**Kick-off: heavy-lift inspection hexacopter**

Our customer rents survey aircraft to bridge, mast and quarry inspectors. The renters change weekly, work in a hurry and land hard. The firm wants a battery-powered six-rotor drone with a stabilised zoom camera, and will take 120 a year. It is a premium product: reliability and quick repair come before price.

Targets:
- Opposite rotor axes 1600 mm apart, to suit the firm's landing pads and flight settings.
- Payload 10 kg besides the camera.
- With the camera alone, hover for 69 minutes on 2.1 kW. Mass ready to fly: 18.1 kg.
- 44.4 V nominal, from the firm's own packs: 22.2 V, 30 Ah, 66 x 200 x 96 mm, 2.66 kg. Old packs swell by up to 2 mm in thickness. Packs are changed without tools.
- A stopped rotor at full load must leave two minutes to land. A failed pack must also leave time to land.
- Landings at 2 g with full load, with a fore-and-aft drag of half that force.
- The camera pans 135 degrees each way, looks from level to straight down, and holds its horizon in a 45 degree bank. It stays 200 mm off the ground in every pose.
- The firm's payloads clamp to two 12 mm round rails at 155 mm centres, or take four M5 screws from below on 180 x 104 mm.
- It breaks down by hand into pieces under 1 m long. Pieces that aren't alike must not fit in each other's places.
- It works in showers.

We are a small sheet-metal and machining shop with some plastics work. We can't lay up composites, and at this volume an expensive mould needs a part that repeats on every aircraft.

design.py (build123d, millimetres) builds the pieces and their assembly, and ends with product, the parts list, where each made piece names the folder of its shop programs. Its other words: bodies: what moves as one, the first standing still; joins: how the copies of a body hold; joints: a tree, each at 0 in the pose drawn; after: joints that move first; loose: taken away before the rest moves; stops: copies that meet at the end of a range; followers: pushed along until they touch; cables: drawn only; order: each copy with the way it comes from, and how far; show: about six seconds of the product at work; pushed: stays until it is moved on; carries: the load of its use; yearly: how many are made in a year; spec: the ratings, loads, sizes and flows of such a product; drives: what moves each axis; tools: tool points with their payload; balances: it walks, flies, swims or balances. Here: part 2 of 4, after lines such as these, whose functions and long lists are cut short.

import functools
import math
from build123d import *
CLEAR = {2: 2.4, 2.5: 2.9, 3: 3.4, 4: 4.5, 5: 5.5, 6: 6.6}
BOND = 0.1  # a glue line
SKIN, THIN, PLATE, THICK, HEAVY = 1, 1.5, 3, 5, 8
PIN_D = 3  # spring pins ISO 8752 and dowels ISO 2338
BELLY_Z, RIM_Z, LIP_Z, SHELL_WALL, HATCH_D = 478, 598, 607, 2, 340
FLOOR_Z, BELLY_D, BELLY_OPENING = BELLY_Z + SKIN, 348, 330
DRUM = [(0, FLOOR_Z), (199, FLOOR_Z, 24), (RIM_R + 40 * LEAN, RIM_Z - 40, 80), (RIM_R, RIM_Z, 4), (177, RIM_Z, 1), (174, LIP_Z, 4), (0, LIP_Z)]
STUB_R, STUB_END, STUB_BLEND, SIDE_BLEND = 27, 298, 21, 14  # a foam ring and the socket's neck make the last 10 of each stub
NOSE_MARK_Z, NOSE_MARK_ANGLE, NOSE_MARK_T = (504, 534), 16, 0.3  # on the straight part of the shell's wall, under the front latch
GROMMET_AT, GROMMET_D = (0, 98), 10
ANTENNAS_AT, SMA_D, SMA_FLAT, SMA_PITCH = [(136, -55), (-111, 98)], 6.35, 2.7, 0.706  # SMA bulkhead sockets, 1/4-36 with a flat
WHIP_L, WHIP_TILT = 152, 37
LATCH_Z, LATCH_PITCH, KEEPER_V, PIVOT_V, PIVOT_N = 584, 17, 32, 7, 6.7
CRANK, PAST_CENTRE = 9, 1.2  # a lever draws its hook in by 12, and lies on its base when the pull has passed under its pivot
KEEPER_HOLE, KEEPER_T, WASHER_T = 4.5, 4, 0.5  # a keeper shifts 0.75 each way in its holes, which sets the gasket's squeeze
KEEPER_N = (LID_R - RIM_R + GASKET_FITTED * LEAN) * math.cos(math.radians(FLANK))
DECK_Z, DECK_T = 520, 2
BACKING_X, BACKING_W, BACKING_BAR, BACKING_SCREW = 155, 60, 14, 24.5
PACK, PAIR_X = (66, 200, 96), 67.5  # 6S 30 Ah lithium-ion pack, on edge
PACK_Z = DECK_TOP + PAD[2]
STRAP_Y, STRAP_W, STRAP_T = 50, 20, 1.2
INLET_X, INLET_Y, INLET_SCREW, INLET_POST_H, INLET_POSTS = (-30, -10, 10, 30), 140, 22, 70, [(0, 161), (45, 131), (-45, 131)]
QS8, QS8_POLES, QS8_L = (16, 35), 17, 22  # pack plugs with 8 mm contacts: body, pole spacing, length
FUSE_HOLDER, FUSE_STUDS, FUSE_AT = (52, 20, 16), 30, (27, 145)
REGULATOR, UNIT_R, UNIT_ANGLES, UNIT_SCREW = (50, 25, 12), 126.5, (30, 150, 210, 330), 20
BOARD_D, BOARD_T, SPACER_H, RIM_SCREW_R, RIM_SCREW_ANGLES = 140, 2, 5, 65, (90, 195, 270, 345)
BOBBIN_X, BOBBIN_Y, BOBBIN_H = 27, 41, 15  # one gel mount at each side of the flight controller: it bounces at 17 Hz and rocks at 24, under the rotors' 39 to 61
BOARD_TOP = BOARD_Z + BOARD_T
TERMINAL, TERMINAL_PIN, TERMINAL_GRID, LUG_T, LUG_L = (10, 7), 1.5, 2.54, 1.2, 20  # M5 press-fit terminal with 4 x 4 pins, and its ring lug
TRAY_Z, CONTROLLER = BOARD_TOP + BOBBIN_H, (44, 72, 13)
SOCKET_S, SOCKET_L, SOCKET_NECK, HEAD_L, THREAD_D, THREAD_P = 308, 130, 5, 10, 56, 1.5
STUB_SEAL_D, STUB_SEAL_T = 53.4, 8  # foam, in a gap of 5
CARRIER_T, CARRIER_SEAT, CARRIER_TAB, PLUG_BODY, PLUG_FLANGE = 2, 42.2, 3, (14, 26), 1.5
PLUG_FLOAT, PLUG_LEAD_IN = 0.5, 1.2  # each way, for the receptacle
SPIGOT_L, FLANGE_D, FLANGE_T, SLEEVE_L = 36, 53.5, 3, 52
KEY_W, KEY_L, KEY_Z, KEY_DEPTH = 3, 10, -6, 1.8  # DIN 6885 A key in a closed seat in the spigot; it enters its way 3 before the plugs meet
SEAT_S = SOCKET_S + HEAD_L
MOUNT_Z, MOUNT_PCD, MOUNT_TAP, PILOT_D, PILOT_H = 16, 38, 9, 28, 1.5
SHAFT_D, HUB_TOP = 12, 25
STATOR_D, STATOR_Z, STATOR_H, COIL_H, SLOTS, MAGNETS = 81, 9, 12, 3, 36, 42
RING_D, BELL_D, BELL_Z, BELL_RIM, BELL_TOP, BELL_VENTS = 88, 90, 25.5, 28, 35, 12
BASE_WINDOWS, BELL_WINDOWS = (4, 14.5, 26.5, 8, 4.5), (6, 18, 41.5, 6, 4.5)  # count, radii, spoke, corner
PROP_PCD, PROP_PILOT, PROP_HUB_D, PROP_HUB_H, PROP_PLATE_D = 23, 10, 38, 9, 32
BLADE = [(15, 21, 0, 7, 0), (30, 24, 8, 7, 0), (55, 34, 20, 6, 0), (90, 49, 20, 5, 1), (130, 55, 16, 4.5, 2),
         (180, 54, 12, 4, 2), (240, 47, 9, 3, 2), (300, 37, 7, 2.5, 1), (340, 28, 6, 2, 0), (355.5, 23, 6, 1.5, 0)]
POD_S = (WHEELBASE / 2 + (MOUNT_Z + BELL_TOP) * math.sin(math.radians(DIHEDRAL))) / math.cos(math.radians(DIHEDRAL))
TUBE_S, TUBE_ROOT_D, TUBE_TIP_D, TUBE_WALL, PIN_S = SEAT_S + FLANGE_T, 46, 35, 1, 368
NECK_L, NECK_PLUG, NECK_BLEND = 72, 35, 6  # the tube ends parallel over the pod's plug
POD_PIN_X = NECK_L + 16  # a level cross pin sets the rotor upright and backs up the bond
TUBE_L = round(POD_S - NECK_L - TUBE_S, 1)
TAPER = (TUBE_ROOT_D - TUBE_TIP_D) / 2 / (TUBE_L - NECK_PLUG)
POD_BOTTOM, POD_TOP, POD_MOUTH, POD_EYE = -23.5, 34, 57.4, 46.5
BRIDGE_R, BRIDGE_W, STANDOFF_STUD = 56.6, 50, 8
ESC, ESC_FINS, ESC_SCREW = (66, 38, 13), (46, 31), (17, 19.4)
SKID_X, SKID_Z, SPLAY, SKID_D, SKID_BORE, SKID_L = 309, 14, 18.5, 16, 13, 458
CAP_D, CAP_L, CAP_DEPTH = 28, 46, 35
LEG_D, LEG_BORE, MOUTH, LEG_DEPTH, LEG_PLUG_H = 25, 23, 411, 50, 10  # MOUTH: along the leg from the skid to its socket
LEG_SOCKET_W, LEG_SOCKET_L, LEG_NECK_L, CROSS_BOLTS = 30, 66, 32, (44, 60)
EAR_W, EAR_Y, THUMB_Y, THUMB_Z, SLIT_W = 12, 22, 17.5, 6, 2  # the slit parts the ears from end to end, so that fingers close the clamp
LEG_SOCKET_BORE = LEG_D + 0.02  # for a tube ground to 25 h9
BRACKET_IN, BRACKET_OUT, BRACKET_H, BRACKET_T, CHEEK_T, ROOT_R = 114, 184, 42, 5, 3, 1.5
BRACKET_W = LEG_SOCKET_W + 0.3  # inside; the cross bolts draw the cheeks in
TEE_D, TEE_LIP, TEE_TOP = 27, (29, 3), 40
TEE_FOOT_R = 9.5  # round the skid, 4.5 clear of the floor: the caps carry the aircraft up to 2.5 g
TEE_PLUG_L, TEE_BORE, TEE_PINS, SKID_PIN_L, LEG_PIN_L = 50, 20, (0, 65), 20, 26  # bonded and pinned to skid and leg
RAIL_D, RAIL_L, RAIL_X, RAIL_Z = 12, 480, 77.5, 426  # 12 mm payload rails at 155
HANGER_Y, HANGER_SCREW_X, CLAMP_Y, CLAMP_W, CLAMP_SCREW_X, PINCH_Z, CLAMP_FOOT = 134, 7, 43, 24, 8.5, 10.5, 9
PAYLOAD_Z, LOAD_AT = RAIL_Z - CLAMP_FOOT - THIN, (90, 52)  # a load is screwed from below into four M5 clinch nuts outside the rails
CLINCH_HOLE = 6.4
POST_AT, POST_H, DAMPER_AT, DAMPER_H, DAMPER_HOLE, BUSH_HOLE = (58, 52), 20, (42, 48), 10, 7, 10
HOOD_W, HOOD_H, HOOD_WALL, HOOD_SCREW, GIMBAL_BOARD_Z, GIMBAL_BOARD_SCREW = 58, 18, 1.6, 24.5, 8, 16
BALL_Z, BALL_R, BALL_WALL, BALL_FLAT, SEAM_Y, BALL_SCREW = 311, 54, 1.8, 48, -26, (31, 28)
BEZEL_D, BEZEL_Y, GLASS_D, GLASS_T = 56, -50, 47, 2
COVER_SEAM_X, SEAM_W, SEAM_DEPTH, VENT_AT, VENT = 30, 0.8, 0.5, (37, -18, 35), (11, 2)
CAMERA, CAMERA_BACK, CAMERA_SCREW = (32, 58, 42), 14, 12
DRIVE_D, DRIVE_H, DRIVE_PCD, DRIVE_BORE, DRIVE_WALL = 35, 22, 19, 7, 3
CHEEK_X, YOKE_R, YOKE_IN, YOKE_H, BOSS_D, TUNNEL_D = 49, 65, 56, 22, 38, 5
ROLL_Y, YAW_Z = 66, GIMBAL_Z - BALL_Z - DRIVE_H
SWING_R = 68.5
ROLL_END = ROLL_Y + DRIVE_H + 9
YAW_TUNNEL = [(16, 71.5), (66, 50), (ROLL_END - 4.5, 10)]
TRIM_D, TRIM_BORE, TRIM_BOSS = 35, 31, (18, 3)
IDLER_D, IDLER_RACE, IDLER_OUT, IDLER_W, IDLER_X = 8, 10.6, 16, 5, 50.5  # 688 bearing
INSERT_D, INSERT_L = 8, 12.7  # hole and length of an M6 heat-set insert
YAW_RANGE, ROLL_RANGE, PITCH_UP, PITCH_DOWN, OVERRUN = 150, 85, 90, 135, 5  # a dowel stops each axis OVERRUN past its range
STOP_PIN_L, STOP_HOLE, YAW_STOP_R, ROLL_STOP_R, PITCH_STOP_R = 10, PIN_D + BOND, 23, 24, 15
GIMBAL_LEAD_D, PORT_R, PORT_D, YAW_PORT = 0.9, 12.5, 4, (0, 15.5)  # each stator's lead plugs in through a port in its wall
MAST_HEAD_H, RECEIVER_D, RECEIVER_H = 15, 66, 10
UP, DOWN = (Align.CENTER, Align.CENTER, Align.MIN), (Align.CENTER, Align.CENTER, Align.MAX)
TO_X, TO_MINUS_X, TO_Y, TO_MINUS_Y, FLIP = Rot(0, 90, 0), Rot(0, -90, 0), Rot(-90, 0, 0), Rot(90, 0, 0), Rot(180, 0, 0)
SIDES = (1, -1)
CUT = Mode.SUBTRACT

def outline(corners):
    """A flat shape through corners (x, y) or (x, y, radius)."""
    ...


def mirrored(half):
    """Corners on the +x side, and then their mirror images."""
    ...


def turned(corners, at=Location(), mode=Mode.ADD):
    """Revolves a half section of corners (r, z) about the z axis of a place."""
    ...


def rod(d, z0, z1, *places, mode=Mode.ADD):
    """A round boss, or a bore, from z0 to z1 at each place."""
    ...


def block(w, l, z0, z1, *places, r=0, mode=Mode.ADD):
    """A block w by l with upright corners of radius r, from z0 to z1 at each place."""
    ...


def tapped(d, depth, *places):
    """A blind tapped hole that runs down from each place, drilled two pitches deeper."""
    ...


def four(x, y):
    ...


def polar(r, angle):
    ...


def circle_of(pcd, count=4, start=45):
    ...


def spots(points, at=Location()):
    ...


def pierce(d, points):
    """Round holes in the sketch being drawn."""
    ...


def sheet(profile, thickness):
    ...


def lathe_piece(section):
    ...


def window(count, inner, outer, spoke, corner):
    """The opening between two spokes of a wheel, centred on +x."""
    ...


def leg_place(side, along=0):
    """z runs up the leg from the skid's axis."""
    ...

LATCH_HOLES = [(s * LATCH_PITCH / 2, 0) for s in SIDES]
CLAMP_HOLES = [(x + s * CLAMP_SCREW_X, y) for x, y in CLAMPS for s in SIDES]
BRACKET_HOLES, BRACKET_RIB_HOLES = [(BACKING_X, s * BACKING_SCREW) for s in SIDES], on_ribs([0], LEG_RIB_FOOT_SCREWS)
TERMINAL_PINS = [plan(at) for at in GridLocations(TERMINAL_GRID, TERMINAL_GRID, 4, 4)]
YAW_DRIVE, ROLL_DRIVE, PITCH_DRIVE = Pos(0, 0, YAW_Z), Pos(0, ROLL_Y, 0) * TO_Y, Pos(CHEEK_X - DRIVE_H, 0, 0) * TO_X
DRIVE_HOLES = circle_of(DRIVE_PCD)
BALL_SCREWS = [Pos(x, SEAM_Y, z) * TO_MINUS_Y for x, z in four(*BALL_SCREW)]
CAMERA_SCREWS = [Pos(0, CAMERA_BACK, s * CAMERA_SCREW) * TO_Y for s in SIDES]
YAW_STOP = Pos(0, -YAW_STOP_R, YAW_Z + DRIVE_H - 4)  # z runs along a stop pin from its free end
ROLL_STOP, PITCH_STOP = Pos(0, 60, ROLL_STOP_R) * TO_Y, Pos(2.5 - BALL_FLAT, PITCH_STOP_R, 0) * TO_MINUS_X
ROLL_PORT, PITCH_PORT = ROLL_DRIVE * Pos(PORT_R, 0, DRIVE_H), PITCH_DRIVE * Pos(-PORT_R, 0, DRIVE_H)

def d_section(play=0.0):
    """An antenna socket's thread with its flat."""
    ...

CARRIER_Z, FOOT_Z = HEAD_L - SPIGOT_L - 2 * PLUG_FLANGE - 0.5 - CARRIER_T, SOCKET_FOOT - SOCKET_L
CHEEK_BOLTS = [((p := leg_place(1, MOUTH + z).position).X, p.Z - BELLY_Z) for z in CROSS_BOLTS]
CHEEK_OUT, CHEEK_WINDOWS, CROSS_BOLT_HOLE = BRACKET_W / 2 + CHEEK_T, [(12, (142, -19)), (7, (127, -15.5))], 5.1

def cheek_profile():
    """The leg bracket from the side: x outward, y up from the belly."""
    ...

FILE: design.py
def bracket_base_profile():
    """From above, with an ear for each of the two M5 screws."""
    w, ear = CHEEK_OUT + ROOT_R, BACKING_SCREW + 6.5
    side = [(BRACKET_IN, w), (BACKING_X - 17, w, 10), (BACKING_X - 5, ear, 6), (BACKING_X + 5, ear, 6), (BACKING_X + 17, w, 10), (BRACKET_OUT, w)]
    return outline(side + [(x, -y, *r) for x, y, *r in side[::-1]])


def make_leg_bracket():
    """The M5 screws stand outside the cheeks, 49 apart, and take the leg's fore-and-aft moment; the M3 screws in the ribs take its splay."""
    half, under = BRACKET_W / 2, -BRACKET_T
    section = outline(mirrored([(BACKING_W, 0), (BACKING_W, under), (CHEEK_OUT, under, ROOT_R), (CHEEK_OUT, -BRACKET_H), (half, -BRACKET_H), (half, under)]))
    with BuildPart() as p:
        extrude(Plane.YZ.offset(BRACKET_IN) * section, BRACKET_OUT - BRACKET_IN, dir=(1, 0, 0))
        extrude(bracket_base_profile(), BRACKET_H, dir=(0, 0, -1), mode=Mode.INTERSECT)
        extrude(Pos(0, -BACKING_W, 0) * (Plane.XZ * cheek_profile()), 2 * BACKING_W, dir=(0, 1, 0), mode=Mode.INTERSECT)
        rod(CLEAR[5], under, 0, *spots(BRACKET_HOLES), mode=CUT)
        rod(CLEAR[3], under, 0, *spots(BRACKET_RIB_HOLES), mode=CUT)
        for d, (x, z) in [*CHEEK_WINDOWS, *((CROSS_BOLT_HOLE, at) for at in CHEEK_BOLTS)]:
            rod(d, -BACKING_W, BACKING_W, Pos(x, 0, z) * TO_Y, mode=CUT)
    return p.part


def leg_neck_profile():
    with BuildSketch(mode=Mode.PRIVATE) as s:
        Circle(LEG_SOCKET_W / 2)
        add(outline([(EAR_W / 2, 0), (EAR_W / 2, EAR_Y), (-EAR_W / 2, EAR_Y), (-EAR_W / 2, 0)]))
        fillet([v for v in s.vertices() if 5 < v.Y < EAR_Y - 1], 5.5)
    return s.sketch


def leg_head_profile():
    return outline([(x, y, 7) for x, y in four(LEG_SOCKET_W / 2, LEG_SOCKET_W / 2)])


LEG_SLIT_L, LEG_HEAD_BORE, THUMB_SEAT_D = LEG_NECK_L + 4, 18, 8
THUMB = Pos(0, THUMB_Y, THUMB_Z) * TO_X


def make_leg_socket():
    with BuildPart() as p:
        extrude(leg_neck_profile(), LEG_NECK_L, dir=(0, 0, 1))
        extrude(Pos(0, 0, LEG_NECK_L) * leg_head_profile(), LEG_SOCKET_L - LEG_NECK_L, dir=(0, 0, 1))
        rod(LEG_SOCKET_BORE, 0, LEG_DEPTH, mode=CUT)
        rod(LEG_HEAD_BORE, 0, LEG_SOCKET_L, mode=CUT)
        rod(CROSS_BOLT_HOLE, -LEG_SOCKET_W, LEG_SOCKET_W, *[Pos(0, 0, z) * TO_Y for z in CROSS_BOLTS], mode=CUT)
        with BuildSketch(Plane.XZ):
            SlotCenterToCenter(2 * LEG_SLIT_L, SLIT_W, rotation=90)
        extrude(amount=-EAR_Y, mode=CUT)
        rod(CLEAR[4], 0, EAR_W, THUMB, mode=CUT)
        rod(4, -LEG_SOCKET_W, 0, THUMB, mode=CUT)
        rod(THUMB_SEAT_D, EAR_W / 2, LEG_SOCKET_W, THUMB, mode=CUT)
    return p.part


LEG_PLUG_L, LEG_PLUG_BORE, LEG_SLOT_W = 40, 19, 5.2
LEG_PLUG_SHANK = [(LEG_BORE / 2 - BOND - 0.5, -LEG_PLUG_L), (LEG_BORE / 2 - BOND, 0.5 - LEG_PLUG_L), (LEG_BORE / 2 - BOND, 0), (LEG_D / 2 - 0.05, 0)]
LEG_PLUG_HEAD = [(LEG_D / 2 - 0.05, LEG_PLUG_H - 0.8), (LEG_D / 2 - 0.85, LEG_PLUG_H)]
LEG_SLOT_Z = CROSS_BOLTS[0] - (LEG_DEPTH - LEG_PLUG_H) - 3


def make_leg_plug():
    with BuildPart() as p:
        turned([*LEG_PLUG_SHANK, *LEG_PLUG_HEAD, (LEG_PLUG_BORE / 2, LEG_PLUG_H), (LEG_PLUG_BORE / 2, -LEG_PLUG_L)])
        block(LEG_SLOT_W, 2 * LEG_D, LEG_SLOT_Z, LEG_PLUG_H, mode=CUT)
    return p.part


TEE_END, TEE_PLUG_R, TEE_FLOOR, TEE_FLANK = TEE_TOP + TEE_PLUG_L, LEG_BORE / 2 - BOND, 11, 14
TEE_OUTSIDE = [(TEE_PLUG_R - 0.5, TEE_END), (TEE_PLUG_R, TEE_END - 0.5), (TEE_PLUG_R, TEE_TOP), (TEE_LIP[0] / 2, TEE_TOP), (TEE_LIP[0] / 2, TEE_TOP - TEE_LIP[1]),
               (TEE_D / 2, TEE_TOP - TEE_LIP[1]), (TEE_D / 2, -TEE_FOOT_R)]
TEE_PIN_PLACES = [Pos(0, 0, z) * TO_X for z in TEE_PINS]


def tee_foot_profile():
    """Seen along the skid: an eye round it, and two flanks that run out on the neck."""
    corner = Vector(TEE_D / 2, TEE_FLANK)
    touch = Vector(polar(TEE_FOOT_R, math.degrees(math.atan2(corner.Y, corner.X) - math.acos(TEE_FOOT_R / corner.length))))
    top = touch + (corner - touch) * 1.5
    with BuildSketch(mode=Mode.PRIVATE) as s:
        with BuildLine():
            Polyline(touch, top, (-top.X, top.Y), (-touch.X, touch.Y))
            ThreePointArc((-touch.X, touch.Y), (0, -TEE_FOOT_R), touch)
        make_face()
    return s.sketch


def make_tee():
    with BuildPart() as p:
        turned([(0, TEE_END), *TEE_OUTSIDE, (0, -TEE_FOOT_R)], Rot(0, 0, 45))
        with BuildSketch(Plane.XZ):
            with Locations((0, TEE_FLANK + 2)):
                Rectangle(2 * TEE_D, 2 * TEE_D, align=(Align.CENTER, Align.MAX))
            add(tee_foot_profile(), mode=CUT)
        extrude(amount=TEE_D, both=True, mode=CUT)
        rod(TEE_BORE, TEE_FLOOR, TEE_END, mode=CUT)
        rod(SKID_D + BOND, -TEE_D, TEE_D, TO_Y, mode=CUT)
        rod(PIN_D, -TEE_D, TEE_D, *TEE_PIN_PLACES, mode=CUT)
    return p.part


CAP_BORE = SKID_D - 0.4


def make_skid_cap():
    return lathe_piece([(CAP_BORE / 2, 0), (CAP_D / 2 - 4.5, 0), (CAP_D / 2, 8, 14), (CAP_D / 2, CAP_L, CAP_D / 2 - 0.5), (0, CAP_L), (0, CAP_DEPTH), (CAP_BORE / 2, CAP_DEPTH)])


# ======== Rack
HANGER_H, RAIL_SLIT, RAIL_BORE, RAIL_CUT_D = BELLY_Z - RAIL_Z, 1.5, RAIL_D + 0.1, RAIL_D - 0.5  # cut small, then drilled
PINCH = Pos(0, PINCH_Z, THICK / 2) * TO_X
HANGER_TAPS = [Pos(s * HANGER_SCREW_X, HANGER_H, THICK / 2) * TO_Y for s in SIDES]
CLAMP_TAPS = [Pos(s * CLAMP_SCREW_X, -CLAMP_FOOT, THICK / 2) * TO_MINUS_Y for s in SIDES]
RACK_TAP_DEPTH, CLAMP_EAR_W = 7, 16


def hanger_profile():
    w = CLAMP_W / 2
    with BuildSketch(mode=Mode.PRIVATE) as s:
        add(outline([(w, HANGER_H), (-w, HANGER_H), (-w, 4, 6), (-7, -9.5, 8), (7, -9.5, 8), (w, 4, 6)]))
        add(outline([(w - 4, PINCH_Z + 4, 2), (w - 4, HANGER_H - 11, 2), (4 - w, HANGER_H - 11, 2), (4 - w, PINCH_Z + 4, 2)]), mode=CUT)
        Circle(RAIL_CUT_D / 2, mode=CUT)
        Rectangle(RAIL_SLIT, 2 * PINCH_Z, align=(Align.CENTER, Align.MIN), mode=CUT)
    return s.sketch


def rail_clamp_profile():
    w, ear = CLAMP_W / 2, CLAMP_EAR_W / 2
    with BuildSketch(mode=Mode.PRIVATE) as s:
        add(outline([(w, -CLAMP_FOOT), (w, 2, 2), (ear, 5, 2), (ear, PINCH_Z + 4, 1.5), (-ear, PINCH_Z + 4, 1.5), (-ear, 5, 2), (-w, 2, 2), (-w, -CLAMP_FOOT)]))
        Circle(RAIL_CUT_D / 2, mode=CUT)
        Rectangle(RAIL_SLIT, 2 * PINCH_Z, align=(Align.CENTER, Align.MIN), mode=CUT)
    return s.sketch


def pinched(profile, taps):
    with BuildPart() as p:
        extrude(profile, THICK, dir=(0, 0, 1))
        rod(RAIL_BORE, 0, THICK, mode=CUT)
        rod(3, -CLAMP_W, 0, PINCH, mode=CUT)
        rod(3.2, 0, CLAMP_W, PINCH, mode=CUT)
        tapped(3, RACK_TAP_DEPTH, *taps)
    return p.part


def make_hanger():
    return pinched(hanger_profile(), HANGER_TAPS)


def make_rail_clamp():
    return pinched(rail_clamp_profile(), CLAMP_TAPS)


def make_payload_plate():
    with BuildSketch() as s:
        RectangleRounded(2 * LOAD_AT[0] + 18, 2 * LOAD_AT[1] + 17, 8)
        RectangleRounded(HOOD_W + 10, HOOD_W + 10, 8, mode=CUT)
        with Locations(*[(side * (RAIL_X + 10), 0) for side in SIDES]):
            RectangleRounded(76, 2 * CLAMP_Y - 18, 12, mode=CUT)
        pierce(CLEAR[3], CLAMP_HOLES + four(*POST_AT))
        pierce(CLINCH_HOLE, four(*LOAD_AT))
    return sheet(s.sketch, THIN)


def make_damper_frame():
    with BuildSketch() as s:
        RectangleRounded(2 * DAMPER_AT[0] + 10, 2 * DAMPER_AT[1] + 4, 10)
        with Locations(*four((POST_AT[0] + DAMPER_AT[0]) / 2, (POST_AT[1] + DAMPER_AT[1]) / 2)):
            RectangleRounded(33, 20, 8)
        RectangleRounded(2 * DAMPER_AT[0] - 10, 2 * DAMPER_AT[1] - 16, 14, mode=CUT)
        pierce(DAMPER_HOLE, four(*DAMPER_AT))
        pierce(CLEAR[3], four(*POST_AT))
    return sheet(s.sketch, THIN)


def make_gimbal_plate():
    reach, angle = math.hypot(*DAMPER_AT), math.degrees(math.atan2(DAMPER_AT[1], DAMPER_AT[0]))
    with BuildSketch() as s:
        RectangleRounded(HOOD_W + 2, HOOD_W + 2, 5)
        for side in SIDES:
            SlotCenterToCenter(2 * reach, 16, rotation=side * angle)
        pierce(DAMPER_HOLE, four(*DAMPER_AT))
        pierce(CLEAR[2.5], DRIVE_HOLES)
        pierce(CLEAR[2], four(HOOD_SCREW, HOOD_SCREW))
        pierce(BUSH_HOLE, [(0, 0)])
        pierce(PORT_D, [YAW_PORT])
        pierce(STOP_HOLE, [(0, -YAW_STOP_R)])
    return sheet(s.sketch, THIN)


# ======== Gimbal
HOOD_INLET, GIMBAL_PLUG, HEADER_H, GIMBAL_PLUG_H = (0, 14), (12, 5), 4, 10


def make_gimbal_hood():
    inside = HOOD_H - HOOD_WALL
    board_posts = spots([(s * GIMBAL_BOARD_SCREW, s * GIMBAL_BOARD_SCREW) for s in SIDES])
    with BuildPart() as p:
        block(HOOD_W, HOOD_W, 0, HOOD_H, r=5)
        fillet(p.edges().group_by(Axis.Z)[-1], 1.5)
        block(HOOD_W - 2 * HOOD_WALL, HOOD_W - 2 * HOOD_WALL, 0, inside, r=5 - HOOD_WALL, mode=CUT)
        rod(7, 0, inside, *spots(four(HOOD_SCREW, HOOD_SCREW)), Pos(0, -YAW_STOP_R))
        rod(STOP_HOLE, 0, STOP_PIN_L, Pos(0, 0, -YAW_Z - DRIVE_H - THIN) * YAW_STOP, mode=CUT)
        rod(5.5, GIMBAL_BOARD_Z, inside, *board_posts)
        rod(1.8, 0, 8, *spots(four(HOOD_SCREW, HOOD_SCREW)), mode=CUT)
        rod(1.8, GIMBAL_BOARD_Z, GIMBAL_BOARD_Z + 7, *board_posts, mode=CUT)
        block(GIMBAL_PLUG[0] + 1, GIMBAL_PLUG[1] + 1, inside, HOOD_H, Pos(*HOOD_INLET), r=1, mode=CUT)
    return p.part


def yaw_lug_profile():
    """The part of the stop pin's circle that the pin can't reach."""
    half = 180 - YAW_RANGE - OVERRUN - math.degrees(math.asin(PIN_D / 2 / YAW_STOP_R))
    with BuildSketch(mode=Mode.PRIVATE) as s:
        Circle(YAW_STOP_R + 2.5)
        Circle(YAW_STOP_R - 2.5, mode=CUT)
        add(outline([(0, 0), polar(2 * YAW_STOP_R, 90 - half), polar(2 * YAW_STOP_R, 90 + half)]), mode=Mode.INTERSECT)
    return s.sketch


def make_yaw_arm():
    with BuildPart() as bow:
        with BuildSketch(Plane.YZ):
            with BuildLine():
                Polyline((ROLL_END - 0.5, 8), (0, 8), (0, YAW_Z + 5), (20, YAW_Z + 5))
                ThreePointArc((20, YAW_Z + 5), (71, 55), (ROLL_END - 0.5, 8))
            make_face()
            Circle(SWING_R + 0.2, mode=CUT)
        extrude(amount=11, both=True)
        fillet([e for e in bow.edges().filter_by(GeomType.CIRCLE) if e.length > 60], 3)
    with BuildPart() as p:
        add(bow.part)
        rod(BOSS_D + 1, SWING_R, YAW_Z + 6)
        block(23, 16, YAW_Z - 2, YAW_Z + 6, Pos(0, YAW_STOP_R - 4), r=2)
        extrude(Pos(0, 0, YAW_Z + 6) * yaw_lug_profile(), DRIVE_H - 7, dir=(0, 0, 1))
        rod(BOSS_D + 1, DRIVE_H - 10, ROLL_END - ROLL_Y, ROLL_DRIVE)
        rod(DRIVE_D + 1, 0, DRIVE_H, YAW_DRIVE, ROLL_DRIVE, mode=CUT)
        rod(BOSS_D + 2, -20, DRIVE_H - 10, ROLL_DRIVE, mode=CUT)
        rod(TRIM_BORE, DRIVE_H + DRIVE_WALL, 40, ROLL_DRIVE, mode=CUT)
        rod(DRIVE_BORE + 1, 0, 40, ROLL_DRIVE, mode=CUT)
        rod(CLEAR[2.5], -6, 30, *spots(DRIVE_HOLES, YAW_DRIVE), *spots(DRIVE_HOLES, ROLL_DRIVE), mode=CUT)
        rod(5.4, -8, -2.5, *spots(DRIVE_HOLES, YAW_DRIVE), mode=CUT)
        rod(STOP_HOLE, 0, STOP_PIN_L, ROLL_STOP, mode=CUT)
        rod(PORT_D, 0, DRIVE_WALL, ROLL_PORT, mode=CUT)
        block(5, 26, YAW_Z - 2.8, YAW_Z, Pos(0, 10), r=2, mode=CUT)  # the leads' way under the yaw motor
        way_down = Edge.make_three_point_arc(*[(0, y, z) for y, z in YAW_TUNNEL])
        sweep(Face(Wire.make_circle(TUNNEL_D / 2, Plane(way_down @ 0, z_dir=way_down % 0))), way_down, mode=CUT)
    return p.part


YOKE_MID = (YOKE_R + YOKE_IN) / 2 - 0.5


def make_yoke():
    with BuildPart() as p:
        band = outline([(YOKE_IN, -YOKE_H / 2, 1), (YOKE_R - 1.5, -YOKE_H / 2, 4), (YOKE_R - 1.5, YOKE_H / 2, 4), (YOKE_IN, YOKE_H / 2, 1)])
        revolve(Plane.XZ * band, Axis.Z, 180)
        for turn in (TO_X, TO_MINUS_X):
            turned([(0, CHEEK_X), (BOSS_D / 2, CHEEK_X), (BOSS_D / 2, YOKE_R - 1, 1), (0, YOKE_R - 1)], turn * Rot(0, 0, 45))
        rod(DRIVE_D, -9, 0, ROLL_DRIVE)
        for side in SIDES:  # lugs for the roll stop
            block(6.5, 6.5, -5.5, 0, Rot(0, side * (ROLL_RANGE + OVERRUN - 90), 0) * Pos(side * (ROLL_STOP_R - 0.75), YOKE_IN + 3.25, -PIN_D / 2))
        rod(TRIM_BORE, CHEEK_X + DRIVE_WALL, YOKE_R, TO_X, mode=CUT)
        rod(DRIVE_BORE + 1, 0, YOKE_R, TO_X, mode=CUT)
        rod(CLEAR[2.5], 0, 30, *spots(DRIVE_HOLES, PITCH_DRIVE), mode=CUT)
        rod(PORT_D, 0, DRIVE_WALL, PITCH_PORT, mode=CUT)
        rod(TRIM_BORE, IDLER_X + IDLER_W, YOKE_R, TO_MINUS_X, mode=CUT)
        rod(STOP_HOLE, 0, 2 * STOP_PIN_L, PITCH_STOP, mode=CUT)
        rod(HOUSING_D + 2 * BOND, 0, YOKE_R, TO_MINUS_X, mode=CUT)
        rod(CLEAR[2.5], -14, 0, *spots(DRIVE_HOLES, ROLL_DRIVE), mode=CUT)
        rod(5.4, -14, -DRIVE_WALL, *spots(DRIVE_HOLES, ROLL_DRIVE), mode=CUT)
        rod(DRIVE_BORE + 1, -8.5, 0, ROLL_DRIVE, mode=CUT)
        revolve(Plane.XZ * Face(Wire.make_circle(2)).moved(Pos(YOKE_MID, 0)), Axis.Z, 90, mode=CUT)  # the leads' way
    return p.part


@functools.cache
def ball(wall=0.0):
    """The sphere with a flat for each cheek."""
    with BuildPart() as p:
        Sphere(BALL_R - wall, rotation=(0, 90, 0))
        Box(2 * (BALL_FLAT - wall), 3 * BALL_R, 3 * BALL_R, mode=Mode.INTERSECT)
    return p.part


SEAM = Pos(0, SEAM_Y, 0) * TO_MINUS_Y


@functools.cache
def ball_lines():
    """The seams of the two side covers, and two pairs of blind vent slots on the right."""
    with BuildPart() as p:
        rod(2 * BALL_R + 2, COVER_SEAM_X, COVER_SEAM_X + SEAM_W, TO_X, TO_MINUS_X)
        for at in (Vector(*VENT_AT[:2], side * VENT_AT[2]) for side in SIDES):
            with BuildSketch(Plane(at, x_dir=at.cross(Vector(0, 1, 0)), z_dir=at)), GridLocations(0, 2 * VENT[1], 1, 2):
                SlotOverall(*VENT)
            extrude(amount=3, both=True)
        Sphere(BALL_R - SEAM_DEPTH, rotation=(0, 90, 0), mode=CUT)
    return p.part


def make_ball_back():
    skin, room, lines = ball(), ball(BALL_WALL), ball_lines()
    past = OVERRUN - math.degrees(0.2 / PITCH_STOP_R)
    ends = -PITCH_DOWN - past, PITCH_UP + past
    with BuildPart() as fittings:
        rod(2 * BALL_R, -3, 0, SEAM)
        rod(76, -3, 0, SEAM, mode=CUT)
        rod(7, -10, 0, *BALL_SCREWS)
        rod(BOSS_D + 1, -DRIVE_WALL, DRIVE_H, PITCH_DRIVE)
        rod(2 * INSERT_D, BALL_FLAT - INSERT_L - 1, BALL_FLAT, TO_MINUS_X)
        rod(BOSS_D, BALL_FLAT - 4.5, BALL_FLAT, TO_MINUS_X)
        rod(8, 0, BALL_R, *CAMERA_SCREWS)
        block(3, 2 * CAMERA_SCREW, CAMERA_BACK, BALL_R, TO_Y)
    with BuildPart() as hollow:
        add(room)
        add(fittings.part, mode=CUT)
    with BuildPart() as p:
        add(skin)
        add(hollow.part, mode=CUT)
        split(bisect_by=Plane(SEAM), keep=Keep.BOTTOM)
        rod(DRIVE_D + 1, 0, DRIVE_H, PITCH_DRIVE, mode=CUT)
        rod(DRIVE_BORE + 1, -DRIVE_WALL, 0, PITCH_DRIVE, mode=CUT)
        rod(CLEAR[2.5], -DRIVE_WALL, 0, *spots(DRIVE_HOLES, PITCH_DRIVE), mode=CUT)
        rod(5, -90, -60, *spots(DRIVE_HOLES, PITCH_DRIVE), mode=CUT)  # the driver reaches the rotor's screws through these
        rod(INSERT_D, BALL_FLAT - INSERT_L - 1, BALL_FLAT, TO_MINUS_X, mode=CUT)
        with BuildSketch(Plane.YZ.offset(-BALL_FLAT)):  # the pitch stop's slot
            SlotArc(Edge.make_three_point_arc(*[polar(PITCH_STOP_R, a) for a in (ends[0], sum(ends) / 2, ends[1])]), PIN_D + 0.4)
        extrude(amount=3, mode=CUT)
        add(lines, mode=CUT)
        rod(1.8, -10, 0, *BALL_SCREWS, mode=CUT)
        rod(CLEAR[2], 0, BALL_R, *CAMERA_SCREWS, mode=CUT)
        rod(4.6, 3, BALL_R, *CAMERA_SCREWS, mode=CUT)
    return p.part


def make_ball_front():
    front, lines = -BEZEL_Y, ball_lines()
    with BuildPart() as p:
        Sphere(BALL_R, rotation=(90, 0, 0))
        split(bisect_by=Plane(SEAM), keep=Keep.TOP)
        add(lines, mode=CUT)
        turned([(0, 40), (BEZEL_D / 2, 40), (BEZEL_D / 2, front - 1.2, 0.6), (BEZEL_D / 2 - 2, front - 1.2), (BEZEL_D / 2 - 2, front, 0.6), (0, front)], TO_MINUS_Y)
        turned([(0, -SEAM_Y), (36, -SEAM_Y), (36, 37), (27, 44), (GLASS_D / 2 - 2, 44), (GLASS_D / 2 - 2, front - 3.5), (GLASS_D / 2 + 0.3, front - 3.5),
                (GLASS_D / 2 + 0.3, BALL_R + 1), (0, BALL_R + 1)], TO_MINUS_Y, CUT)
        turned([(36, -2), (37.7, -2), (37.7, 0), (36, 0)], SEAM)  # spigot
        rod(CLEAR[2], 0, 20, *BALL_SCREWS, mode=CUT)
        rod(5.5, 2, 20, *BALL_SCREWS, mode=CUT)
    return p.part


HOUSING_D, HOUSING_FOOT, HOUSING_SEAT_R = 20, CHEEK_X - IDLER_X, (IDLER_OUT - 0.01) / 2  # K7 seat
HOUSING_OUTSIDE = [(HOUSING_D / 2 - 0.4, HOUSING_FOOT), (HOUSING_D / 2, HOUSING_FOOT + 0.4), (HOUSING_D / 2, IDLER_W), (12, IDLER_W), (12, IDLER_W + 1)]
HOUSING_INSIDE = [(HOUSING_SEAT_R + 0.4, IDLER_W + 1), (HOUSING_SEAT_R, IDLER_W + 0.6), (HOUSING_SEAT_R, 0), (6.75, 0), (6.75, HOUSING_FOOT)]


def make_idler_housing():
    return lathe_piece(HOUSING_OUTSIDE + HOUSING_INSIDE)


TRIM_OUTSIDE = [(TRIM_BORE / 2 - 0.5, -2), (TRIM_BORE / 2 - BOND, -1.5), (TRIM_BORE / 2 - BOND, 0), (TRIM_D / 2, 0), (TRIM_D / 2, 0.7), (TRIM_D / 2 - 0.8, 1.5),
                (TRIM_BOSS[0] / 2, 1.5), (TRIM_BOSS[0] / 2, TRIM_BOSS[1] - 0.5), (TRIM_BOSS[0] / 2 - 0.5, TRIM_BOSS[1])]
TRIM_INSIDE = [(0, 0), (TRIM_BORE / 2 - 1.5, 0), (TRIM_BORE / 2 - 1.5, -2)]


def make_gimbal_cap():
    return lathe_piece([*TRIM_OUTSIDE, (0, TRIM_BOSS[1]), *TRIM_INSIDE])


# ======== Bought parts
def hex_socket(across, z0, z1, mode=CUT):
    with BuildSketch(Plane.XY.offset(z0), mode=Mode.PRIVATE) as s:
        RegularPolygon(across / 2, 6, major_radius=False)
    extrude(s.sketch, z1 - z0, dir=(0, 0, 1), mode=mode)


def shank(d, length):
    return [(0, -length), (0.38 * d, -length), (d / 2, 0.12 * d - length), (d / 2, 0)]


def button_screw(d, length):
    """ISO 7380."""
    head, height, key = {2.5: (4.7, 1.4, 1.5), 3: (5.7, 1.65, 2), 4: (7.6, 2.2, 2.5), 5: (9.5, 2.75, 3)}[d]
    with BuildPart() as p:
        turned([*shank(d, length), (head / 2, 0), (head / 2, 0.15 * height), (0.42 * head, 0.6 * height), (0.27 * head, height), (0, height)])
        hex_socket(key, 0.35 * height, height)
    return p.part


def cap_screw(d, length):
    """ISO 4762."""
    head, key = {2: (3.8, 1.5), 3: (5.5, 2.5), 4: (7, 3)}[d]
    with BuildPart() as p:
        turned([*shank(d, length), (head / 2, 0), (head / 2, 0.9 * d), (0.45 * head, d), (0, d)])
        hex_socket(key, 0.45 * d, d)
    return p.part


def make_tapping_screw():
    with BuildPart() as p:
        turned([(0, -6.5), (0.2, -6.5), (1.1, -4.7), (1.1, 0), (2.1, 0), (2.1, 1.05), (1.4, 1.8), (0, 1.8)])
        block(2.2, 0.5, 0.9, 2, Location(), Rot(0, 0, 90), mode=CUT)
    return p.part


def make_clinch_nut():
    return lathe_piece([(2.5, -0.9), (CLINCH_HOLE / 2, -0.9), (CLINCH_HOLE / 2, 0), (4.35, 0), (4.35, 2), (2.5, 2)])


def make_shoulder_screw():
    """ISO 7379, 8 x 8 with M6."""
    with BuildPart() as p:
        turned([*shank(6, 11), (IDLER_D / 2, 0), (IDLER_D / 2, 8), (6.5, 8), (6.5, 13.5), (0, 13.5)])
        hex_socket(4, 10, 14)
    return p.part


def make_thumb_screw():
    """DIN 464, M4 x 12."""
    return lathe_piece([*shank(4, 12), (3.9, 0), (3.9, 6), (8, 6, 0.5), (8, 9.5, 0.5), (0, 9.5)])


def nut(d, across, height, collar=0):
    with BuildPart() as p:
        hex_socket(across, 0, height, Mode.ADD)
        if collar:
            rod(0.92 * across, height, height + collar)
        rod(d, 0, height + collar, mode=CUT)
    return p.part

def tube(outside, bore, z0, z1):
    return lathe_piece([(bore / 2, z0), (outside / 2, z0), (outside / 2, z1), (bore / 2, z1)])


def disc(d, height):
    return lathe_piece([(0, 0), (d / 2, 0), (d / 2, height), (0, height)])


def outer_ring(outside, race, width):
    bore = race / 2 + 0.1
    return lathe_piece([(bore, 0.3), (0.43 * outside, 0.3), (0.43 * outside, 0), (outside / 2, 0), (outside / 2, width),
                        (0.43 * outside, width), (0.43 * outside, width - 0.3), (bore, width - 0.3)])


def post(height):
    with BuildPart() as p:
        hex_socket(5.5, 0, height, Mode.ADD)
        rod(3, 0, 7, Location(), Pos(0, 0, height) * FLIP, mode=CUT)
    return p.part


def spring_pin(length):
    """ISO 8752, about its middle."""
    with BuildPart() as p:
        turned([(0.9, -length / 2), (1.3, -length / 2), (PIN_D / 2, 0.6 - length / 2), (PIN_D / 2, length / 2 - 0.6), (1.3, length / 2), (0.9, length / 2)])
        block(PIN_D, 0.2, -length, length, Pos(PIN_D / 2, 0), mode=CUT)
    return p.part


def make_stop_pin():
    """ISO 2338."""
    return lathe_piece([(0, 0), (1.2, 0), (PIN_D / 2, 0.3), (PIN_D / 2, STOP_PIN_L - 0.3), (1.2, STOP_PIN_L), (0, STOP_PIN_L)])


def tube_radius(x):
    return TUBE_ROOT_D / 2 - TAPER * x


def make_arm_tube():
    """Its holes are drilled in the bonding jig, through those of spigot and pod."""
    skin = [(TUBE_ROOT_D / 2, 0), (TUBE_TIP_D / 2, TUBE_L - NECK_PLUG), (TUBE_TIP_D / 2, TUBE_L)]
    with BuildPart() as p:
        turned(skin + [(r - TUBE_WALL, z) for r, z in skin[::-1]], Rot(0, 0, 45))
        rod(3.2, 0, TUBE_ROOT_D, Pos(0, 0, PIN_S - TUBE_S) * TO_X, mode=CUT)
        rod(PIN_D, -TUBE_ROOT_D, TUBE_ROOT_D, Pos(0, 0, POD_S - POD_PIN_X - TUBE_S) * TO_Y, mode=CUT)
    return p.part


STANDOFF_L = MOUNT_Z - PLATE - POD_BOTTOM - THIN


def make_standoff():
    with BuildPart() as p:
        hex_socket(5.5, 0, STANDOFF_L, Mode.ADD)
        rod(3, STANDOFF_L, STANDOFF_L + STANDOFF_STUD)
        rod(3, 0, 7, mode=CUT)
    return p.part


def make_leg():
    with BuildPart() as p:
        rod(LEG_D, TEE_TOP, LEG_TOP)
        rod(LEG_BORE, TEE_TOP, LEG_TOP, mode=CUT)
        rod(PIN_D, -LEG_D, LEG_D, TEE_PIN_PLACES[1], mode=CUT)
    return p.part


def make_skid():
    with BuildPart() as p:
        rod(SKID_D, -SKID_L / 2, SKID_L / 2)
        rod(SKID_BORE, -SKID_L / 2, SKID_L / 2, mode=CUT)
        rod(PIN_D, -SKID_D, SKID_D, TO_X, mode=CUT)
    return p.part


def make_bobbin():
    with BuildPart() as p:
        turned([(0, 0), (4, 0), (4, 5), (2.5, BOBBIN_H / 2, 2), (4, BOBBIN_H - 5), (4, BOBBIN_H), (0, BOBBIN_H)])
        rod(3, 0, 4.5, Location(), Pos(0, 0, BOBBIN_H) * FLIP, mode=CUT)
    return p.part


def o_ring(bore):
    with BuildPart() as p:
        Torus(bore / 2 + 0.75, 0.75)
    return p.part


def make_key():
    with BuildSketch() as s:
        SlotOverall(KEY_L, KEY_W)
    return sheet(s.sketch, KEY_W)


def make_grommet():
    neck = GROMMET_D / 2
    return lathe_piece([(3.5, -2), (7, -2, 1), (7, 0), (neck, 0), (neck, SKIN), (6, SKIN), (5, SKIN + 2), (3.5, SKIN + 2)])


def make_cable_bush():
    neck = BUSH_HOLE / 2 - 0.15
    return lathe_piece([(4.1, 0.1), (neck, 0.1), (neck, THIN), (6.2, THIN), (6.2, THIN + 1), (4.1, THIN + 1, 0.8)])


def make_damper():
    neck, top = DAMPER_HOLE / 2, DAMPER_H + THIN
    return lathe_piece([(2, -3), (4.2, -3), (4.6, -THIN), (neck, -THIN), (neck, 0), (5.5, 0), (7.5, DAMPER_H / 2, 6), (5.5, DAMPER_H), (neck, DAMPER_H),
                        (neck, top), (4.6, top), (4.2, top + 1.5), (2, top + 1.5), (2, DAMPER_H - 1), (5, DAMPER_H / 2), (2, 1)])


def make_nose_mark():
    """A red film that shows the front."""
    (foot_r, foot_z, _), (waist_r, waist_z, _) = DRUM[1:3]
    wall = [(foot_r + (waist_r - foot_r) * (z - foot_z) / (waist_z - foot_z), z) for z in NOSE_MARK_Z]
    section = outline(wall + [(r + NOSE_MARK_T, z) for r, z in wall[::-1]])
    with BuildPart() as p:
        revolve(Rot(0, 0, 270 - NOSE_MARK_ANGLE / 2) * (Plane.XZ * section), Axis.Z, NOSE_MARK_ANGLE)
    return p.part


def make_safety_button():
    with BuildPart() as p:
        rod(6, 1.5, 3.5)
        rod(11, 0, 1.5)
        rod(8, -14, 0)
        block(6, 0.6, -19, -14)
    return p.part


def make_motor_stator():
    """The motor's fixed part: spoked base, bearings, and the wound core of 36 slots."""
    opening, top = window(*BASE_WINDOWS), STATOR_Z + STATOR_H
    with BuildPart() as p:
        turned([(SHAFT_D / 2 + 0.05, -PILOT_H), (PILOT_D / 2 - 0.3, -PILOT_H), (PILOT_D / 2, 0.3 - PILOT_H), (PILOT_D / 2, 0), (23, 0), (23, 4), (31, STATOR_Z - 1),
                (31, top), (PILOT_D / 2, top), (PILOT_D / 2, HUB_TOP), (SHAFT_D / 2 + 0.05, HUB_TOP)])
        with BuildSketch(), PolarLocations(0, BASE_WINDOWS[0]):
            add(opening)
        extrude(amount=HUB_TOP, mode=CUT)
        with PolarLocations(0, SLOTS), Locations((35.2, 0, STATOR_Z + STATOR_H / 2)):
            Box(8.6, 4.8, STATOR_H + 2 * COIL_H)
        turned([(39.4, STATOR_Z), (STATOR_D / 2, STATOR_Z), (STATOR_D / 2, top), (39.4, top)])
        rod(4, 0, MOUNT_TAP, *spots(circle_of(MOUNT_PCD)), mode=CUT)
    return p.part


def make_bell():
    """The motor's turning part: spoked bell with its lip and vents, flux ring with 42 magnets, shaft and retainer."""
    opening, r, ring_z = window(*BELL_WINDOWS), BELL_D / 2, STATOR_Z - 1
    shaft = [(0, -PILOT_H - 2), (7.5, -PILOT_H - 2), (7.5, -PILOT_H - 0.05), (SHAFT_D / 2, -PILOT_H - 0.05), (SHAFT_D / 2, HUB_TOP + 0.05), (7.5, HUB_TOP + 0.05), (7.5, BELL_Z)]
    skirt = [(RING_D / 2 - 1.2, BELL_Z), (RING_D / 2 - 1.2, ring_z), (RING_D / 2, ring_z), (RING_D / 2, ring_z + 10), (r, ring_z + 10), (r, BELL_RIM - 1.2),
             (r + 1, BELL_RIM - 1.2), (r + 1, BELL_RIM), (r - 1, BELL_RIM)]
    hub = [(17.5, 31), (16, BELL_TOP), (PROP_PILOT / 2 - 0.025, BELL_TOP), (PROP_PILOT / 2 - 0.025, BELL_TOP + 5.5), (PROP_PILOT / 2 - 0.5, BELL_TOP + 6), (0, BELL_TOP + 6)]
    with BuildPart() as p:
        turned(shaft + skirt + hub)
        with BuildSketch(Plane.XY.offset(BELL_Z)), PolarLocations(0, BELL_WINDOWS[0]):
            add(opening)
        extrude(amount=BELL_TOP, mode=CUT)
        with PolarLocations(42.1, MAGNETS), Locations((0, 0, STATOR_Z + STATOR_H / 2)):
            Box(1.8, 5, STATOR_H)
        with PolarLocations(r - 1, BELL_VENTS, 180 / BELL_VENTS), Locations((0, 0, BELL_Z - 0.3)):
            Box(5, 13, 2.8, align=DOWN, mode=CUT)
        rod(3, BELL_Z, BELL_TOP, *spots(circle_of(PROP_PCD)), mode=CUT)
    return p.part


def aerofoil(r, chord, twist, thick, sweep_back, hand):
    def point(u, side):
        rise = side * (1.3 * thick * math.sqrt(u) * (1 - u) + 0.3 * u) + 0.12 * chord * u * (1 - u) * min(r / 100, 1)
        return Vector(r, hand * (chord * (0.5 - u) - sweep_back), rise).rotate(Axis.X, hand * twist)

    steps = (0, 0.04, 0.16, 0.36, 0.64, 1)
    back = Edge.make_spline([point(u, 1) for u in steps[:0:-1]] + [point(u, -1) for u in steps], parameters=list(range(11)))
    return Wire([back, Edge.make_line(back @ 1, back @ 0)])


def propeller(hand):
    """hand 1 turns anticlockwise seen from above."""
    blade = Solid.make_loft([aerofoil(*row, hand) for row in BLADE])
    with BuildPart() as p:
        rod(PROP_HUB_D, 0, PROP_HUB_H)
        with Locations((0, 0, PROP_HUB_H / 2)), PolarLocations(0, 2):
            add(blade)
        rod(PROP_PILOT, 0, PROP_HUB_H, mode=CUT)
        rod(3.2, 0, PROP_HUB_H, *spots(circle_of(PROP_PCD)), mode=CUT)
    return p.part


ESC_HOLES = four(*ESC_SCREW)
POD_PLUG, POD_PLUG_X = (20, 9), 16  # the two sockets lie back to back and open sideways, so that no rain stands in them
SUPPLY_SOCKET, PHASE_SOCKET = (Pos(POD_PLUG_X, side * 10, ESC[2] + POD_PLUG[1] / 2 + 1) * Rot(-90 * side, 0, 0) for side in SIDES)


def make_speed_controller():
    with BuildPart() as p:
        block(ESC[0], ESC[1], 0, ESC[2], r=3)
        rod(6, 0, 7, *spots(ESC_HOLES))
        with GridLocations((ESC_FINS[0] - 3) / 7, 0, 8, 1):
            Box(2.4, ESC_FINS[1] - 1, 2.5, align=DOWN)
        block(POD_PLUG[0] + 2, 20, ESC[2], ESC[2] + POD_PLUG[1] + 2, Pos(POD_PLUG_X, 0))
        block(POD_PLUG[0] - 2, POD_PLUG[1] - 2, -NOSE_L, 0, SUPPLY_SOCKET, PHASE_SOCKET, r=1, mode=CUT)
        rod(2.5, 0, 6, *spots(ESC_HOLES), mode=CUT)
    return p.part


ARM_POLES, ARM_SIGNALS, RECEPTACLE_L, ARM_PLUG_L = [(0, 6), (0, -6)], [(2.5, 0), (-2.5, 0)], 12.5, 12


def plug_nose(play=0.0):
    """Two of its corners are rounded off, so that it enters one way up only."""
    return outline([(x, y, (3.5 if x > 0 else 1) + play) for x, y in four(4.9 + play, 10.9 + play)])


def make_arm_receptacle():
    """Floats in its carrier between a flange and two spring ears."""
    half, back = PLUG_BODY[1] / 2, -CARRIER_T - 0.1
    ear = outline([(half - 1.5, -RECEPTACLE_L), (half - 0.3, -RECEPTACLE_L), (half + PLUG_FLOAT + 0.7, back - 0.5), (half + PLUG_FLOAT + 0.7, back), (half + 0.3, back),
                   (half - 1, 2.5 - RECEPTACLE_L), (half - 1.5, 2.5 - RECEPTACLE_L)])
    with BuildPart() as p:
        block(PLUG_BODY[0] + 4, PLUG_BODY[1] + 4, 0, PLUG_FLANGE, r=4)
        block(*PLUG_BODY, -CARRIER_T + 0.3, 0, r=3)
        block(PLUG_BODY[0], PLUG_BODY[1] - 2, -RECEPTACLE_L, 0, r=3)
        for turn in (0, 180):
            extrude(Rot(0, 0, turn) * (Plane.YZ * ear), 2.5, both=True)
        extrude(Pos(0, 0, PLUG_FLANGE) * plug_nose(0.1), NOSE_L, dir=(0, 0, -1), mode=CUT)
        chamfer(p.faces().sort_by(Axis.Z)[-1].inner_wires()[0].edges(), PLUG_LEAD_IN)
        rod(4.5, PLUG_FLANGE - NOSE_L, -1, *spots(ARM_POLES))
        rod(1.2, PLUG_FLANGE - NOSE_L, -2, *spots(ARM_SIGNALS))
    return p.part


def make_arm_plug():
    tip = -PLUG_FLANGE - NOSE_L
    with BuildPart() as p:
        block(*PLUG_BODY, 0, ARM_PLUG_L, r=3)
        block(PLUG_BODY[0] + 4, PLUG_BODY[1] + 4, -PLUG_FLANGE, 0, r=4)
        extrude(Pos(0, 0, tip) * plug_nose(), NOSE_L, dir=(0, 0, 1))
        chamfer(p.edges().group_by(Axis.Z)[0], 0.5)
        rod(4.5, tip, -PLUG_FLANGE, *spots(ARM_POLES), mode=CUT)
        rod(1.2, tip, -PLUG_FLANGE - 1, *spots(ARM_SIGNALS), mode=CUT)
    return p.part


PLUG_L, NOSE_L, INLET_DROP, INLET_RISE = 12, 8, 20, 4


def board_socket(size, length):
    with BuildPart() as p:
        block(*size, -length, 0, r=1)
        block(size[0] - 2, size[1] - 2, -NOSE_L, 0, r=1, mode=CUT)
    return p.part


def power_plug(size, length=PLUG_L):
    with BuildPart() as p:
        block(*size, 0, length, r=1.5)
        block(size[0] - 2, size[1] - 2, -NOSE_L, 0, r=1)
    return p.part


def make_pack_socket():
    with BuildPart() as p:
        block(*QS8, -INLET_DROP, INLET_RISE, r=1.5)
        block(7, 2 * INLET_SCREW + 7, -PLATE - 6, -PLATE, r=3)
        block(QS8[0] - 2, QS8[1] - 2, INLET_RISE - NOSE_L, INLET_RISE, r=1, mode=CUT)
        rod(3, -PLATE - 6, -PLATE, *spots([(0, s * INLET_SCREW) for s in SIDES]), mode=CUT)
    return p.part


TERMINAL_TAP, LUG_BARREL = 6.5, 7


def make_feed_terminal():
    with BuildPart() as p:
        block(TERMINAL[0], TERMINAL[0], 0, TERMINAL[1])
        rod(TERMINAL_PIN, -BOARD_T - 1, 0, *spots(TERMINAL_PINS))  # square pins, whose corners bite into the plated holes
        rod(5, TERMINAL[1] - TERMINAL_TAP, TERMINAL[1], mode=CUT)
    return p.part


def make_feed_lug():
    with BuildPart() as p:
        rod(TERMINAL[0], 0, LUG_T)
        block(LUG_BARREL - 1, LUG_L / 2, 0, LUG_T, Pos(0, LUG_L / 4))
        rod(LUG_BARREL, 8, LUG_L, Pos(0, 0, LUG_BARREL / 2 - 0.2) * TO_Y)
        rod(5.3, 0, LUG_T, mode=CUT)
    return p.part


def make_fuse_holder():
    """A MIDI fuse on two studs under a clip-on cover."""
    with BuildPart() as p:
        block(*FUSE_HOLDER[:2], 0, FUSE_HOLDER[2] - 4, r=2)
        block(FUSE_HOLDER[0] - 4, FUSE_HOLDER[1] - 3, 0, FUSE_HOLDER[2], r=4)
        chamfer(p.edges().group_by(Axis.Z)[-1], 1)
    return p.part


def make_pack():
    with BuildPart() as p:
        block(*PACK[:2], 0, PACK[2], r=8)
        fillet(p.edges().group_by(Axis.Z)[-1], 2)
    return p.part


def make_strap():
    """Round a pair of packs and the deck under them."""
    def loop(t):
        top = PACK_Z + PACK[2]
        return outline([(x, (top + DECK_Z) / 2 + z, (2 if z > 0 else 0.05) + t) for x, z in four(PACK[0] + t, (top - DECK_Z) / 2 + t)])

    with BuildPart() as p:
        extrude(Plane.XZ * loop(STRAP_T), STRAP_W / 2, both=True)
        extrude(Plane.XZ * loop(0), STRAP_W / 2, both=True, mode=CUT)
    return p.part


def floor_unit(size):
    """A cased module that stands on the belly plate, on two screws."""
    with BuildPart() as p:
        block(*size[:2], 0, size[2], r=2)
        with GridLocations(0, 4, 1, 5), Locations((0, 0, size[2])):
            Box(size[0] - 8, 2, 1.5, align=DOWN, mode=CUT)
        rod(3, 0, 6, *spots([(s * UNIT_SCREW, 0) for s in SIDES]), mode=CUT)
    return p.part


def make_flight_controller():
    with BuildPart() as p:
        block(*CONTROLLER[:2], 0, CONTROLLER[2], r=4)
        chamfer(p.edges().group_by(Axis.Z)[-1], 1.5)
        with GridLocations(26, 13, 2, 4), Locations((0, 0, CONTROLLER[2])):
            Box(4.5, 10, 4, align=DOWN, mode=CUT)
    return p.part


def make_receiver():
    r = RECEIVER_D / 2
    return lathe_piece([(0, 0), (r - 4, 0), (r - 4, -1), (r, -1, 2), (r, RECEIVER_H - 3, 4), (20, RECEIVER_H, 30), (0, RECEIVER_H)])


SMA_TOP, SMA_L, SMA_NUT, SMA_DEPTH = 8, 11, 2.4, 7


def make_antenna_socket():
    with BuildPart() as p:
        hex_socket(9, 0, 2.5, Mode.ADD)
        rod(4, 0, SMA_TOP)
        extrude(d_section(), SMA_L, dir=(0, 0, -1))
    return p.part


def make_whip():
    with BuildPart() as p:
        turned([(SMA_D / 2, 0), (5, 0), (5, -14, 4), (0, -14), (0, -SMA_DEPTH), (SMA_D / 2, -SMA_DEPTH)])
        turned([(0, 0), (2.6, 0), (2.6, 24), (1.8, 30), (1.6, WHIP_L, 1), (0, WHIP_L)], Pos(0, 0, -9) * Rot(0, 180 - WHIP_TILT, 0))
    return p.part


def make_stub_antenna():
    return lathe_piece([(SMA_D / 2, 0), (5, 0), (5, -12), (3.5, -41, 3), (0, -41), (0, -SMA_DEPTH), (SMA_D / 2, -SMA_DEPTH)])


LATCH_T, LEVER_W, HOOK_W, BAR_D, PULL_N = 3, 11, 7.6, 3, PIVOT_N - PAST_CENTRE
LATCH_PIVOT, HOOK_PIVOT = Pos(0, PIVOT_V, PIVOT_N) * TO_X, Pos(0, PIVOT_V - CRANK, PULL_N) * TO_X


def make_latch_base():
    with BuildPart() as p:
        block(24, 24, 0, LATCH_T, Pos(0, -1), r=2)
        block(1.5, 7, LATCH_T, PIVOT_N + 3, *[Pos(s * (LEVER_W / 2 + 0.85), PIVOT_V) for s in SIDES])
        rod(2.5, -LEVER_W / 2 - 1, LEVER_W / 2 + 1, LATCH_PIVOT)
        block(HOOK_W + 0.3, 7, LATCH_T, PIVOT_N + 3, Pos(0, PIVOT_V), mode=CUT)
        rod(3, 0, LATCH_T, *spots(LATCH_HOLES), mode=CUT)
    return p.part


def make_latch_lever():
    nose, top, under = PIVOT_V + 2.7, PIVOT_N + 2.7, PIVOT_N - 2.7
    side = outline([(nose, under, 2.6), (nose, top, 2.6), (-10, top, 4), (-17, 8), (-17, 6.5), (-11, 6.5), (-9, LATCH_T), (-4, LATCH_T), (2, under)])
    with BuildPart() as p:
        extrude(Plane.YZ * side, LEVER_W / 2, both=True)
        block(HOOK_W + 0.3, 17, 0, top, Pos(0, 2), mode=CUT)
        rod(2.6, -LEVER_W, LEVER_W, LATCH_PIVOT, mode=CUT)
        rod(2, -LEVER_W / 2, LEVER_W / 2, HOOK_PIVOT)
    return p.part


def make_latch_hook():
    eye, bar, back = PIVOT_V - CRANK, KEEPER_V + BAR_D / 2 + 0.03, PULL_N + BAR_D / 2 + 0.1
    side = outline([(eye, PULL_N - 0.8), (14, PULL_N - 0.8), (24, back), (bar, back, 1), (bar, PULL_N - 2), (bar + 2, PULL_N - 2), (bar + 2, back + 1.6, 2.5),
                    (24, back + 1.6), (14, PULL_N + 0.8), (eye, PULL_N + 0.8)])
    with BuildPart() as p:
        extrude(Plane.YZ * side, HOOK_W / 2, both=True)
        rod(4.4, -HOOK_W / 2, HOOK_W / 2, HOOK_PIVOT)
        rod(2.1, -HOOK_W, HOOK_W, HOOK_PIVOT, mode=CUT)
    return p.part


def make_keeper():
    """The hook lies between the two cheeks of its bar, which keeps the lid from turning."""
    bar = PULL_N - KEEPER_N
    with BuildPart() as p:
        block(24, 10, 0, KEEPER_T, r=2)
        block(2.5, 7, KEEPER_T, bar + 3, *[Pos(s * (HOOK_W / 2 + 1.65), 0) for s in SIDES])
        rod(BAR_D, -HOOK_W / 2 - 1, HOOK_W / 2 + 1, Pos(0, 0, bar) * TO_X)
        rod(3, 0, KEEPER_T, *spots(LATCH_HOLES), mode=CUT)
    return p.part


DRIVE_TAP = 5.5


def make_gimbal_rotor():
    with BuildPart() as p:
        turned([(DRIVE_BORE / 2, 0), (DRIVE_D / 2, 0), (DRIVE_D / 2, 15), (15, 15), (15, 6.5), (5, 6.5), (5, DRIVE_H - 0.5), (DRIVE_BORE / 2, DRIVE_H - 0.5)])
        rod(2.5, 0, DRIVE_TAP, *spots(DRIVE_HOLES), mode=CUT)
    return p.part


def make_gimbal_stator():
    with BuildPart() as p:
        turned([(5.03, 6.6), (7, 6.6), (7, 8), (14.5, 8), (14.5, 15.4), (DRIVE_D / 2, 15.4), (DRIVE_D / 2, DRIVE_H), (5.03, DRIVE_H)])
        rod(2.5, DRIVE_H - DRIVE_TAP, DRIVE_H, *spots(DRIVE_HOLES), mode=CUT)
    return p.part


GIMBAL_BOARD_HOLES = [(s * GIMBAL_BOARD_SCREW, s * GIMBAL_BOARD_SCREW) for s in SIDES]
COIL_STARTS, COIL_R = (0, 180, 270), (4.5, 12.5)  # three leads lie in one loose turn under the board, and take up the yaw


def make_gimbal_board():
    with BuildPart() as p:
        block(38, 38, -1.6, 0, r=2)
        block(10, 10, 0, 1.4)
        block(5, 5, 0, 1, *spots([(-12, 4), (12, -4), (4, -12)]))
        block(3, 4, -4.6, -1.6, *[Rot(0, 0, a) * Pos(COIL_R[1] + 0.5, 2) for a in COIL_STARTS])
        block(*GIMBAL_PLUG, 0, HEADER_H, Pos(*HOOD_INLET))
        block(GIMBAL_PLUG[0] - 2, GIMBAL_PLUG[1] - 2, 1, HEADER_H, Pos(*HOOD_INLET), mode=CUT)
        rod(CLEAR[2], -2, 0, *spots(GIMBAL_BOARD_HOLES), mode=CUT)
    return p.part


def make_gimbal_plug():
    with BuildPart() as p:
        block(*GIMBAL_PLUG, HEADER_H, HEADER_H + GIMBAL_PLUG_H, r=1)
        block(GIMBAL_PLUG[0] - 2, GIMBAL_PLUG[1] - 2, 1, HEADER_H)
    return p.part


def make_camera():
    with BuildPart() as p:
        block(CAMERA[0], CAMERA[2], -CAMERA_BACK, 30, TO_MINUS_Y, r=2)
        turned([(0, 30), (15.5, 30), (15.5, CAMERA[1] - CAMERA_BACK), (13, CAMERA[1] - CAMERA_BACK), (12.6, 42.5), (11, 42.5), (10.5, 41), (0, 43)], TO_MINUS_Y)
        rod(2, -5, 0, *CAMERA_SCREWS, mode=CUT)
    return p.part


# ======== Where the repeated parts sit
def rack_place(x, y):
    """A hanger or rail clamp on its rail, pinch screw outward."""
    return Pos(x, y, RAIL_Z) * Rot(0, 0, 0 if x > 0 else 180) * TO_MINUS_Y * Pos(0, 0, -THICK / 2)


def cross_bolt_place(side, z):
    return leg_place(side, MOUTH + z) * TO_MINUS_Y


def cap_place(side, end):
    return Pos(side * SKID_X, end * (SKID_L / 2 - CAP_DEPTH), SKID_Z) * (TO_Y if end > 0 else TO_MINUS_Y)


def level(z):
    return Pos(0, 0, z)


def hanger_backing_place(k):
    """One plate, turned over for the other hand."""
    return Rot(0, 0, 60 * k) * level(FLOOR_Z + PLATE / 2) * Rot(180 * (k % 3 == 2), 0, 0) * level(-PLATE / 2)


PROP_TOP = BELL_TOP + PROP_HUB_H
RECEPTACLE_S, PLUG_S = SOCKET_S + CARRIER_Z + CARRIER_T, SEAT_S - SPIGOT_L
STUB_SEAL_S, LUG_Z = (STUB_END + SOCKET_S - SOCKET_NECK - STUB_SEAL_T) / 2, BOARD_TOP + TERMINAL[1]
LEG_TOP = MOUTH + LEG_DEPTH - LEG_PLUG_H
PACK_X = [pair * PAIR_X + side * PACK[0] / 2 for pair in (-1, 1) for side in (-1, 1)]
WALL_SAG, WASHER_SAG = 0.31, 0.38  # a flat head or washer seats on its rim in the hollow of a curved wall
DRIVE_SEATS = [(-2.5, THIN), (-DRIVE_WALL, DRIVE_WALL), (-DRIVE_WALL, DRIVE_WALL)]  # wall under the rotor's and the stator's screws
